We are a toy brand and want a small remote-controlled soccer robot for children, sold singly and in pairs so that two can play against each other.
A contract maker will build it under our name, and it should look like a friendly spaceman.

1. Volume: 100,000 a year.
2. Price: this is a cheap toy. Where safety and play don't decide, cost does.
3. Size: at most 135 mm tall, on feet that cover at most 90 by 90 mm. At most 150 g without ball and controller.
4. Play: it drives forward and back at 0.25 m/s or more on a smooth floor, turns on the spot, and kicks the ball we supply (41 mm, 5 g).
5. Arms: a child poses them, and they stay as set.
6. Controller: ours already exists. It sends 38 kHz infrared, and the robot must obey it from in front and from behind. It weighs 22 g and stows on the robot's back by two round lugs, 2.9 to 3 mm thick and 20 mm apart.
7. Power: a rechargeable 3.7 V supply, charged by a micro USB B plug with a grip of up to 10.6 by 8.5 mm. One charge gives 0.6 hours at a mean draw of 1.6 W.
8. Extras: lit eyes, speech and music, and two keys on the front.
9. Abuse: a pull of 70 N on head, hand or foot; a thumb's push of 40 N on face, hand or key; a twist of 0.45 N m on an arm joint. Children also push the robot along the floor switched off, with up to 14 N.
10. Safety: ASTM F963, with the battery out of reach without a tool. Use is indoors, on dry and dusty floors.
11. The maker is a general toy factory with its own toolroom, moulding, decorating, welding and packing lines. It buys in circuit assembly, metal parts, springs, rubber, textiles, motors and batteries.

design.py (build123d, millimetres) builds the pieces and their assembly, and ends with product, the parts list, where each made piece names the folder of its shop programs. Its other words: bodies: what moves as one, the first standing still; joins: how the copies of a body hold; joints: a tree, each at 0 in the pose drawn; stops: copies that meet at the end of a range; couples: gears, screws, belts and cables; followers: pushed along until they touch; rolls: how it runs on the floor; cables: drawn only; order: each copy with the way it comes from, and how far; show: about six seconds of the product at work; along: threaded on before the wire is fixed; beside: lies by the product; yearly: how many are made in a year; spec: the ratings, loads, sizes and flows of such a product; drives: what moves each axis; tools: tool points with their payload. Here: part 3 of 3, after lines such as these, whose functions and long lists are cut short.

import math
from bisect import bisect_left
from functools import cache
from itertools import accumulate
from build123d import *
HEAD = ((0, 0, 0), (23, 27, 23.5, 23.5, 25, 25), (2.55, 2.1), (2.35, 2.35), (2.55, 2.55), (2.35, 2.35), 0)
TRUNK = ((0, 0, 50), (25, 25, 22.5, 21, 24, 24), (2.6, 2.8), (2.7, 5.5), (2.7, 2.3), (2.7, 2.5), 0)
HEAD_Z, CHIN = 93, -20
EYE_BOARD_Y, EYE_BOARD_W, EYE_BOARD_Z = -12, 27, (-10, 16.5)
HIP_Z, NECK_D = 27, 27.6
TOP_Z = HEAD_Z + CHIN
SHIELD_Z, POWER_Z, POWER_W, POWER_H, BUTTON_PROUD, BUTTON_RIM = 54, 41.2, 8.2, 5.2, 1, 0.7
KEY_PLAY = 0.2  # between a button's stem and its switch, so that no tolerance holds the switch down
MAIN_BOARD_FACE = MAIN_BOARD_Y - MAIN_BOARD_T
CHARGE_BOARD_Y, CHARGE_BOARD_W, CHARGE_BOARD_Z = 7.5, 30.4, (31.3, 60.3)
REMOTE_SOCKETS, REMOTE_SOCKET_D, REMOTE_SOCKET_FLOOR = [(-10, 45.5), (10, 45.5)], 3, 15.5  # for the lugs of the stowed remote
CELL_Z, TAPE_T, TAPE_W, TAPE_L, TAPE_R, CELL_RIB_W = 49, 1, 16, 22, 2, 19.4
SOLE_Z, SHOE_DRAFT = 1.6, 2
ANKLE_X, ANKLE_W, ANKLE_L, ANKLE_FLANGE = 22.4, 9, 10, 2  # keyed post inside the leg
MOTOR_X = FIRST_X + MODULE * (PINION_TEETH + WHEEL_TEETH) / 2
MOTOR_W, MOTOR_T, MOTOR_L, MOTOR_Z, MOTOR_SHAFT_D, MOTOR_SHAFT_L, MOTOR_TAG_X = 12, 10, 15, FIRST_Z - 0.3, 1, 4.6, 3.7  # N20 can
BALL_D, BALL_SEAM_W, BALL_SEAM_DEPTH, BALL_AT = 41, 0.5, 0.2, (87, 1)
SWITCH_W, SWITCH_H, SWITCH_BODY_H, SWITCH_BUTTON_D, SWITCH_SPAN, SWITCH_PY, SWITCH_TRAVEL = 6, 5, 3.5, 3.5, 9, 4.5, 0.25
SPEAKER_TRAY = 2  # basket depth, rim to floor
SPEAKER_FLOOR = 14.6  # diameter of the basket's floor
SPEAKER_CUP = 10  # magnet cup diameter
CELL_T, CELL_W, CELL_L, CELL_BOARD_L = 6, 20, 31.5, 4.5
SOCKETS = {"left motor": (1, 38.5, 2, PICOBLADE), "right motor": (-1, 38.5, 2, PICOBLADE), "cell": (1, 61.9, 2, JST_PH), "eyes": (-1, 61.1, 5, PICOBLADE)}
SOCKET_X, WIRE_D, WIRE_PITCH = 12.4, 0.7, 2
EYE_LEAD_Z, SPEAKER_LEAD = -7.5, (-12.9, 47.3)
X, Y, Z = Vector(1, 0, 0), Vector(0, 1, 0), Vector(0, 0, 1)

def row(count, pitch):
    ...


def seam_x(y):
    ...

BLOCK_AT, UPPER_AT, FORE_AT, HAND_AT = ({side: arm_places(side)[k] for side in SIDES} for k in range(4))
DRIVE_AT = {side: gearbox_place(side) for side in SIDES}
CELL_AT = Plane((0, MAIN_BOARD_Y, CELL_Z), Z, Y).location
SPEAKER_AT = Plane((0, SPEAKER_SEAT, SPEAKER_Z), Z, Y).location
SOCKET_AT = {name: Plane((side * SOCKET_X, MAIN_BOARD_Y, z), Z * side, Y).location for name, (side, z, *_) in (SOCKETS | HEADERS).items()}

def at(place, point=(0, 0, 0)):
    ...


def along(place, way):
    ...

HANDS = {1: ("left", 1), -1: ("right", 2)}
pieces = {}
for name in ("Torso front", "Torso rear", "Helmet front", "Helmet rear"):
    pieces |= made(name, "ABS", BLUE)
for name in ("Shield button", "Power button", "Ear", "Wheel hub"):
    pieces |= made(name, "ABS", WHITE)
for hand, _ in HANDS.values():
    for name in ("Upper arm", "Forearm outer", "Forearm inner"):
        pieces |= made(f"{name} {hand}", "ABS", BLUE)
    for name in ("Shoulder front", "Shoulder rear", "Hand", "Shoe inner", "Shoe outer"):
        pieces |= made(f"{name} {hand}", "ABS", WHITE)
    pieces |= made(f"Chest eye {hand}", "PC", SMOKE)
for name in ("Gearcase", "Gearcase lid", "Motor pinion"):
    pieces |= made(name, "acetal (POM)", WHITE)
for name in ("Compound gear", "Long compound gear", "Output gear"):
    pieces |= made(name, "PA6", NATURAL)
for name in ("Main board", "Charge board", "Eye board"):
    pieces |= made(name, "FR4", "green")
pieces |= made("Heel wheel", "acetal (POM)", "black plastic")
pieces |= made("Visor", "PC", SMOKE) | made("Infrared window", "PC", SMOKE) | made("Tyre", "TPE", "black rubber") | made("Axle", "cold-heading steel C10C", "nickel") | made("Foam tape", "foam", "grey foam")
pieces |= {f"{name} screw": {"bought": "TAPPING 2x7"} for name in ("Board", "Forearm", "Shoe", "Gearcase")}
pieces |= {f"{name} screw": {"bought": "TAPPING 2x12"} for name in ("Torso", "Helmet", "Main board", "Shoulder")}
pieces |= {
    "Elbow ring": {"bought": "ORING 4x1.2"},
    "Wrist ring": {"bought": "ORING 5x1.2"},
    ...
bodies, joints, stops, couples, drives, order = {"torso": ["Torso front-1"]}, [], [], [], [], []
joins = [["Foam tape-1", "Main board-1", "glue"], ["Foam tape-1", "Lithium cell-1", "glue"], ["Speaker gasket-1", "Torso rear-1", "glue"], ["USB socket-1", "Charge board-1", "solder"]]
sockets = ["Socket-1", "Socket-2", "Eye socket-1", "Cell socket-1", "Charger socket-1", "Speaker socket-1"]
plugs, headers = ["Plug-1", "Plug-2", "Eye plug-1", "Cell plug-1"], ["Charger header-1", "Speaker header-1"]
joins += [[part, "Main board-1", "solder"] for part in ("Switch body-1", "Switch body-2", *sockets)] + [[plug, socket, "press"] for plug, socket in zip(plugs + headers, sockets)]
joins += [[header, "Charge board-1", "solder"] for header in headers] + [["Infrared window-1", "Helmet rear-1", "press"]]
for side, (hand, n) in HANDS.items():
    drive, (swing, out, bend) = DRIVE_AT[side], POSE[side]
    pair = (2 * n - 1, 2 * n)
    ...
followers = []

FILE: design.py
for n, (name, z) in enumerate((("Shield", SHIELD_Z), ("Power", POWER_Z)), 1):
    key, switch, tip = f"{name.lower()} key", f"{name.lower()} switch", [0, MAIN_BOARD_FACE - SWITCH_H, z]
    bodies |= {key: [f"{name} button-1"], switch: [f"Switch button-{n}"]}
    joints += [{"name": body, "type": "slide", "on": "torso", "moves": body, "at": tip, "axis": [0, 1, 0], "range": [0, stroke]}
               for body, stroke in ((key, KEY_PLAY + SWITCH_TRAVEL), (switch, SWITCH_TRAVEL))]
    followers.append({"joint": switch, "between": [f"Switch button-{n}", f"{name} button-1"], "toward": -1})
    stops += [{"joint": key, "at": 0, "between": [f"{name} button-1", "Torso front-1"]}, {"joint": switch, "at": SWITCH_TRAVEL, "between": [f"Switch button-{n}", f"Switch body-{n}"]}]
BEHIND, AHEAD = [0, 1, 0], [0, -1, 0]
bodies["ball"] = ["Ball-1"]
joints.append({"name": "ball", "type": "turn-slide", "on": "torso", "moves": "ball", "at": [(BALL_AT[0] + seam_x(-35)) / 2, BALL_AT[1], BALL_D / 2], "axis": AHEAD, "about": [0, 0, -1], "range": [0, 180],
               "after": {"ball.slide": 100}, "loose": True})
order += [
    {"group": "main board", "steps": [{"put": ["Main board-1"]}, *({"put": [f"Switch body-{n}", f"Switch button-{n}"], "from": AHEAD, "travel": 5} for n in (1, 2)),
                                      {"put": sockets, "from": BEHIND, "travel": 5}]},
    {"group": "charge board", "steps": [{"put": ["Charge board-1"]}, {"put": ["USB socket-1"], "from": BEHIND, "travel": 4}, {"put": headers, "from": AHEAD, "travel": 4}]},
    {"group": "back", "steps": [{"put": ["Torso rear-1"]}, {"put": [f"Speaker {part}-1" for part in ("basket", "cone", "gasket", "terminals")], "from": AHEAD, "travel": 22},
                                {"put": ["@charge board"], "from": AHEAD, "travel": 22}, {"put": ["Board screw-1", "Board screw-2"], "from": AHEAD, "travel": 22}]},
    {"group": "helmet back", "steps": [{"put": ["Helmet rear-1"]}, {"put": ["Infrared window-1"], "from": AHEAD, "travel": 30}]},
    {"group": "chest", "steps": [{"put": ["Torso front-1"]}, {"put": ["Chest eye left-1", "Chest eye right-1", "Shield button-1", "Power button-1"], "from": BEHIND, "travel": 28},
                                 {"put": ["@main board"], "from": BEHIND, "travel": 18}, {"put": ["Main board screw-1", "Main board screw-2"], "from": BEHIND, "travel": 22}]},
    # The robot lies face down in a nest, and all comes from above: the shoes hang by their flanges in the legs' notches, the arms stick in their forks
    {"put": ["Helmet front-1"]},
    {"put": ["Visor-1"], "from": BEHIND, "travel": 32},
    {"put": ["Eye board-1"], "from": BEHIND, "travel": 22},
    {"put": ["Board screw-3", "Board screw-4"], "from": BEHIND, "travel": 22},
    {"put": ["Ear-1", "Ear-2"], "from": BEHIND, "travel": 18},
    {"put": ["@chest"], "from": BEHIND, "travel": 45},
    *({"put": [f"@{hand} shoe"], "from": BEHIND, "travel": 40} for hand, _ in HANDS.values()),
    {"put": plugs[:3], "from": BEHIND, "travel": 8},
    *({"put": [f"@{hand} arm"], "from": BEHIND, "travel": 50} for hand, _ in HANDS.values()),
    {"put": ["Foam tape-1"], "from": BEHIND, "travel": 10},
    {"put": ["Lithium cell-1"], "from": BEHIND, "travel": 10},
    {"put": plugs[3:], "from": BEHIND, "travel": 8},
    {"put": ["@back"], "from": BEHIND, "travel": 50},
    {"put": [f"Torso screw-{k}" for k in range(1, 5)], "from": BEHIND, "travel": 30},
    {"put": ["@helmet back"], "from": BEHIND, "travel": 35},
    {"put": ["Helmet screw-1", "Helmet screw-2"], "from": BEHIND, "travel": 35},
    {"put": ["Ball-1"], "from": [0, 0, 1], "travel": 10},
]


def wires(colours, *stations):
    """Wires side by side; a station is their middle, their heading, and the step from one wire to the next."""
    return [{"d": WIRE_D, "finish": f"{colour} pvc",
             "through": [["torso", at(Pos(Vector(middle) + Vector(step) * k)), at(Pos(Vector(heading).normalized()))] for middle, heading, step in stations]}
            for colour, k in zip(colours, row(len(colours), 1))]


def lead(socket, colours, *stations):
    """From a plug on the main board."""
    pitch, *_, plugged, _ = SOCKETS[socket][3]
    return wires(colours, (at(SOCKET_AT[socket], (0, 0, plugged)), Y, Vector(along(SOCKET_AT[socket], X)) * pitch), *stations)


def motor_lead(side):
    """Down the leg, through the ankle post and over the motor to its tags."""
    mirrored = lambda x, y, z: (side * x, y, z)
    tags = (at(DRIVE_AT[side], (MOTOR_X, 0, MOTOR_Z - MOTOR_L - 0.7)), along(DRIVE_AT[side], -Y * side), Vector(along(DRIVE_AT[side], X)) * 2 * MOTOR_TAG_X * side)
    return lead(f"{HANDS[side][0]} motor", PAIR,
                (mirrored(15.6, 2.2, 35.3), mirrored(0.7, -0.1, -0.7), mirrored(0.3 * side, 0.6 * side, 0.4 * side)),
                (mirrored(ANKLE_X - 1.6, 0, HIP_Z + 2), -Z, Y * 0.9 * side), (mirrored(ANKLE_X - 1.6, 0, HIP_Z - 1.4), -Z, Y * 0.9 * side),
                (mirrored(16, 0, 22.2), -X * side, Y * 1.5 * side), (mirrored(7.9, 1.8, 19.3), mirrored(-0.45, 0.1, -0.9), Y * 4 * side), tags)


# Rails: BAT, 3.7 V and 1.2 A at most, from the protected cell by its lead to socket J1 of the main board, and through a resettable fuse; VBUS, 5 V and 0.15 A, from the micro USB socket
# of the charge board, whose TP4054 charges BAT through the charger header (J2); VCC, which feeds all else, from BAT through Q5: VBUS on its gate shuts the robot off while it charges;
# AWAKE, 2 mA from a pin of the ATtiny804, wakes the bridges and feeds the infrared receivers. There is no stop button: the power key drops AWAKE and puts the controller to sleep.
# Left and right motor, limited to 0.22 A: bridges A and B of the DRV8847, by the motor leads (J3, J4). No brakes and no encoders: the bridges short the motors for 0.1 s, then let them run free.
# Speaker, 0.2 A at its peaks: the voice chip's PWM through Q1 to Q4, by the speaker header (J5) and a short lead within the back, so that no wire ties the back to the chest.
# Eye lamps and both 38 kHz receivers: pins of the ATtiny804, by the eye lead (J6) through the neck.
PAIR = ("red", "black")
cables = [
    *motor_lead(1), *motor_lead(-1),
    *lead("cell", PAIR, ((9.6, 4.2, 65), (-0.7, -0.1, 0.7), (-0.4, -0.7, 0)), ((4.5, -0.5, 68.2), (-1, -0.7, 0), (0.5, -1, 0)),
          (at(CELL_AT, (CELL_L / 2, 0, TAPE_T + CELL_T / 2)), -Z, X * 3)),
    *wires(PAIR, ((SPEAKER_LEAD[0], CHARGE_BOARD_Y, SPEAKER_LEAD[1]), -Y, Z * WIRE_PITCH), ((-9, 3.6, 49.2), (0.8, 0, 0.6), (-0.6, 0, 0.8)), ((-6.2, 5.2, 54), (0.1, 0.6, 0.8), (-0.8, -0.4, 0.5)),
           (at(SPEAKER_AT, (0, -(SPEAKER_FLOOR + SPEAKER_CUP) / 4, -SPEAKER_TRAY - 1.3)), Y, Z * SPEAKER_CUP / 5)),
    *lead("eyes", (*PAIR, "yellow", "blue", "green"), ((-9, 4, 62.5), (0.8, 0.1, 0.6), (0.5, 0, -0.7)), ((-5.8, 0.3, TOP_Z - 3), (0, -0.2, 1), (0.4, 0.7, 0)),
          ((-5.8, 0, TOP_Z + 7), Z, (0.4, 0.7, 0)), ((0, EYE_BOARD_Y, HEAD_Z + EYE_LEAD_Z), -Y, X * WIRE_PITCH)),
]

PULL, TWIST, THUMB_PUSH = 70, 0.45, 40  # N, N m and N: what a child does to a toy
loads = [
    {"on": "Hand left-1", "newtons": PULL, "way": along(HAND_AT[1], -Z), "at": at(HAND_AT[1], (2, 0, -4))},
    {"on": "Helmet front-1", "newtons": PULL, "way": [0, 0, 1], "at": [0, -2, HEAD_Z + HEAD[1][1]]},
    {"on": "Shoe outer left-1", "newtons": PULL, "way": [0, 0, -1], "at": [ANKLE_X + 4, 0, SOLE_Z]},
    {"on": "Visor-1", "newtons": THUMB_PUSH, "way": BEHIND, "at": [0, -HEAD[1][2], HEAD_Z]},
    {"on": "Shield button-1", "newtons": THUMB_PUSH, "way": BEHIND, "at": [0, -TRUNK[1][2], SHIELD_Z]},
    {"on": "Hand left-1", "newtons": THUMB_PUSH, "way": along(HAND_AT[1], -X), "at": at(HAND_AT[1], (3.6, 0, -3))},
    {"joint": "left arm hinge", "newton_metres": TWIST}, {"joint": "left elbow", "newton_metres": TWIST},
]

product = {
    "name": "Remote-controlled toy soccer robot",
    "yearly": 100000,
    "pieces": pieces,
    "bodies": bodies,
    "joins": joins,
    "joints": joints,
    "stops": stops,
    "couples": couples,
    "followers": followers,
    "drives": drives,
    "cables": cables,
    "tools": [{"on": "Torso rear-1", "at": [0, TRUNK[1][3], REMOTE_SOCKETS[0][1]], "payload_kg": 0.022}],  # between the sockets in which the remote, a device of its own, is stowed like a rucksack
    "rolls": {"along": AHEAD, "wheels": [["left wheel", "Tyre-1"], ["right wheel", "Tyre-2"], ["left heel wheel", "Heel wheel-1"], ["right heel wheel", "Heel wheel-2"]]},
    "beside": ["Ball-1"],
    "order": order,
    "show": [
        {"move": {"power key": KEY_PLAY + SWITCH_TRAVEL}, "seconds": 0.2},
        {"move": {"power key": 0}, "light": True, "seconds": 0.2},
        {"move": {"left shoulder swing": -150, "right shoulder swing": 140, "left arm hinge": 20, "right arm hinge": 25, "left elbow": 35, "right elbow": -35}, "seconds": 1.3},
        {"move": {"roll": -100, "ball.slide": 100}, "seconds": 0.9},
        {"move": {"ball.turn": 180}, "seconds": 0.7},
        {"move": {"roll": -57, "ball.slide": 57}, "seconds": 0.25, "steady": True},
        {"move": {"roll": 0, "ball.slide": 170}, "seconds": 0.8},
        {"move": {"left shoulder swing": 20, "right shoulder swing": 210, "left arm hinge": 45, "right arm hinge": 50, "left elbow": -10, "right elbow": -42,
                  "left wrist": 90, "right wrist": -90}, "seconds": 1},
        {"move": {"roll": 30, "ball.slide": 140}, "seconds": 0.7},
    ],
    "spec": {"size": [None, None, 120], "grams": 135, "volts": 3.7, "watts": 1.6, "run_hours": 0.6, "loads": loads},
}
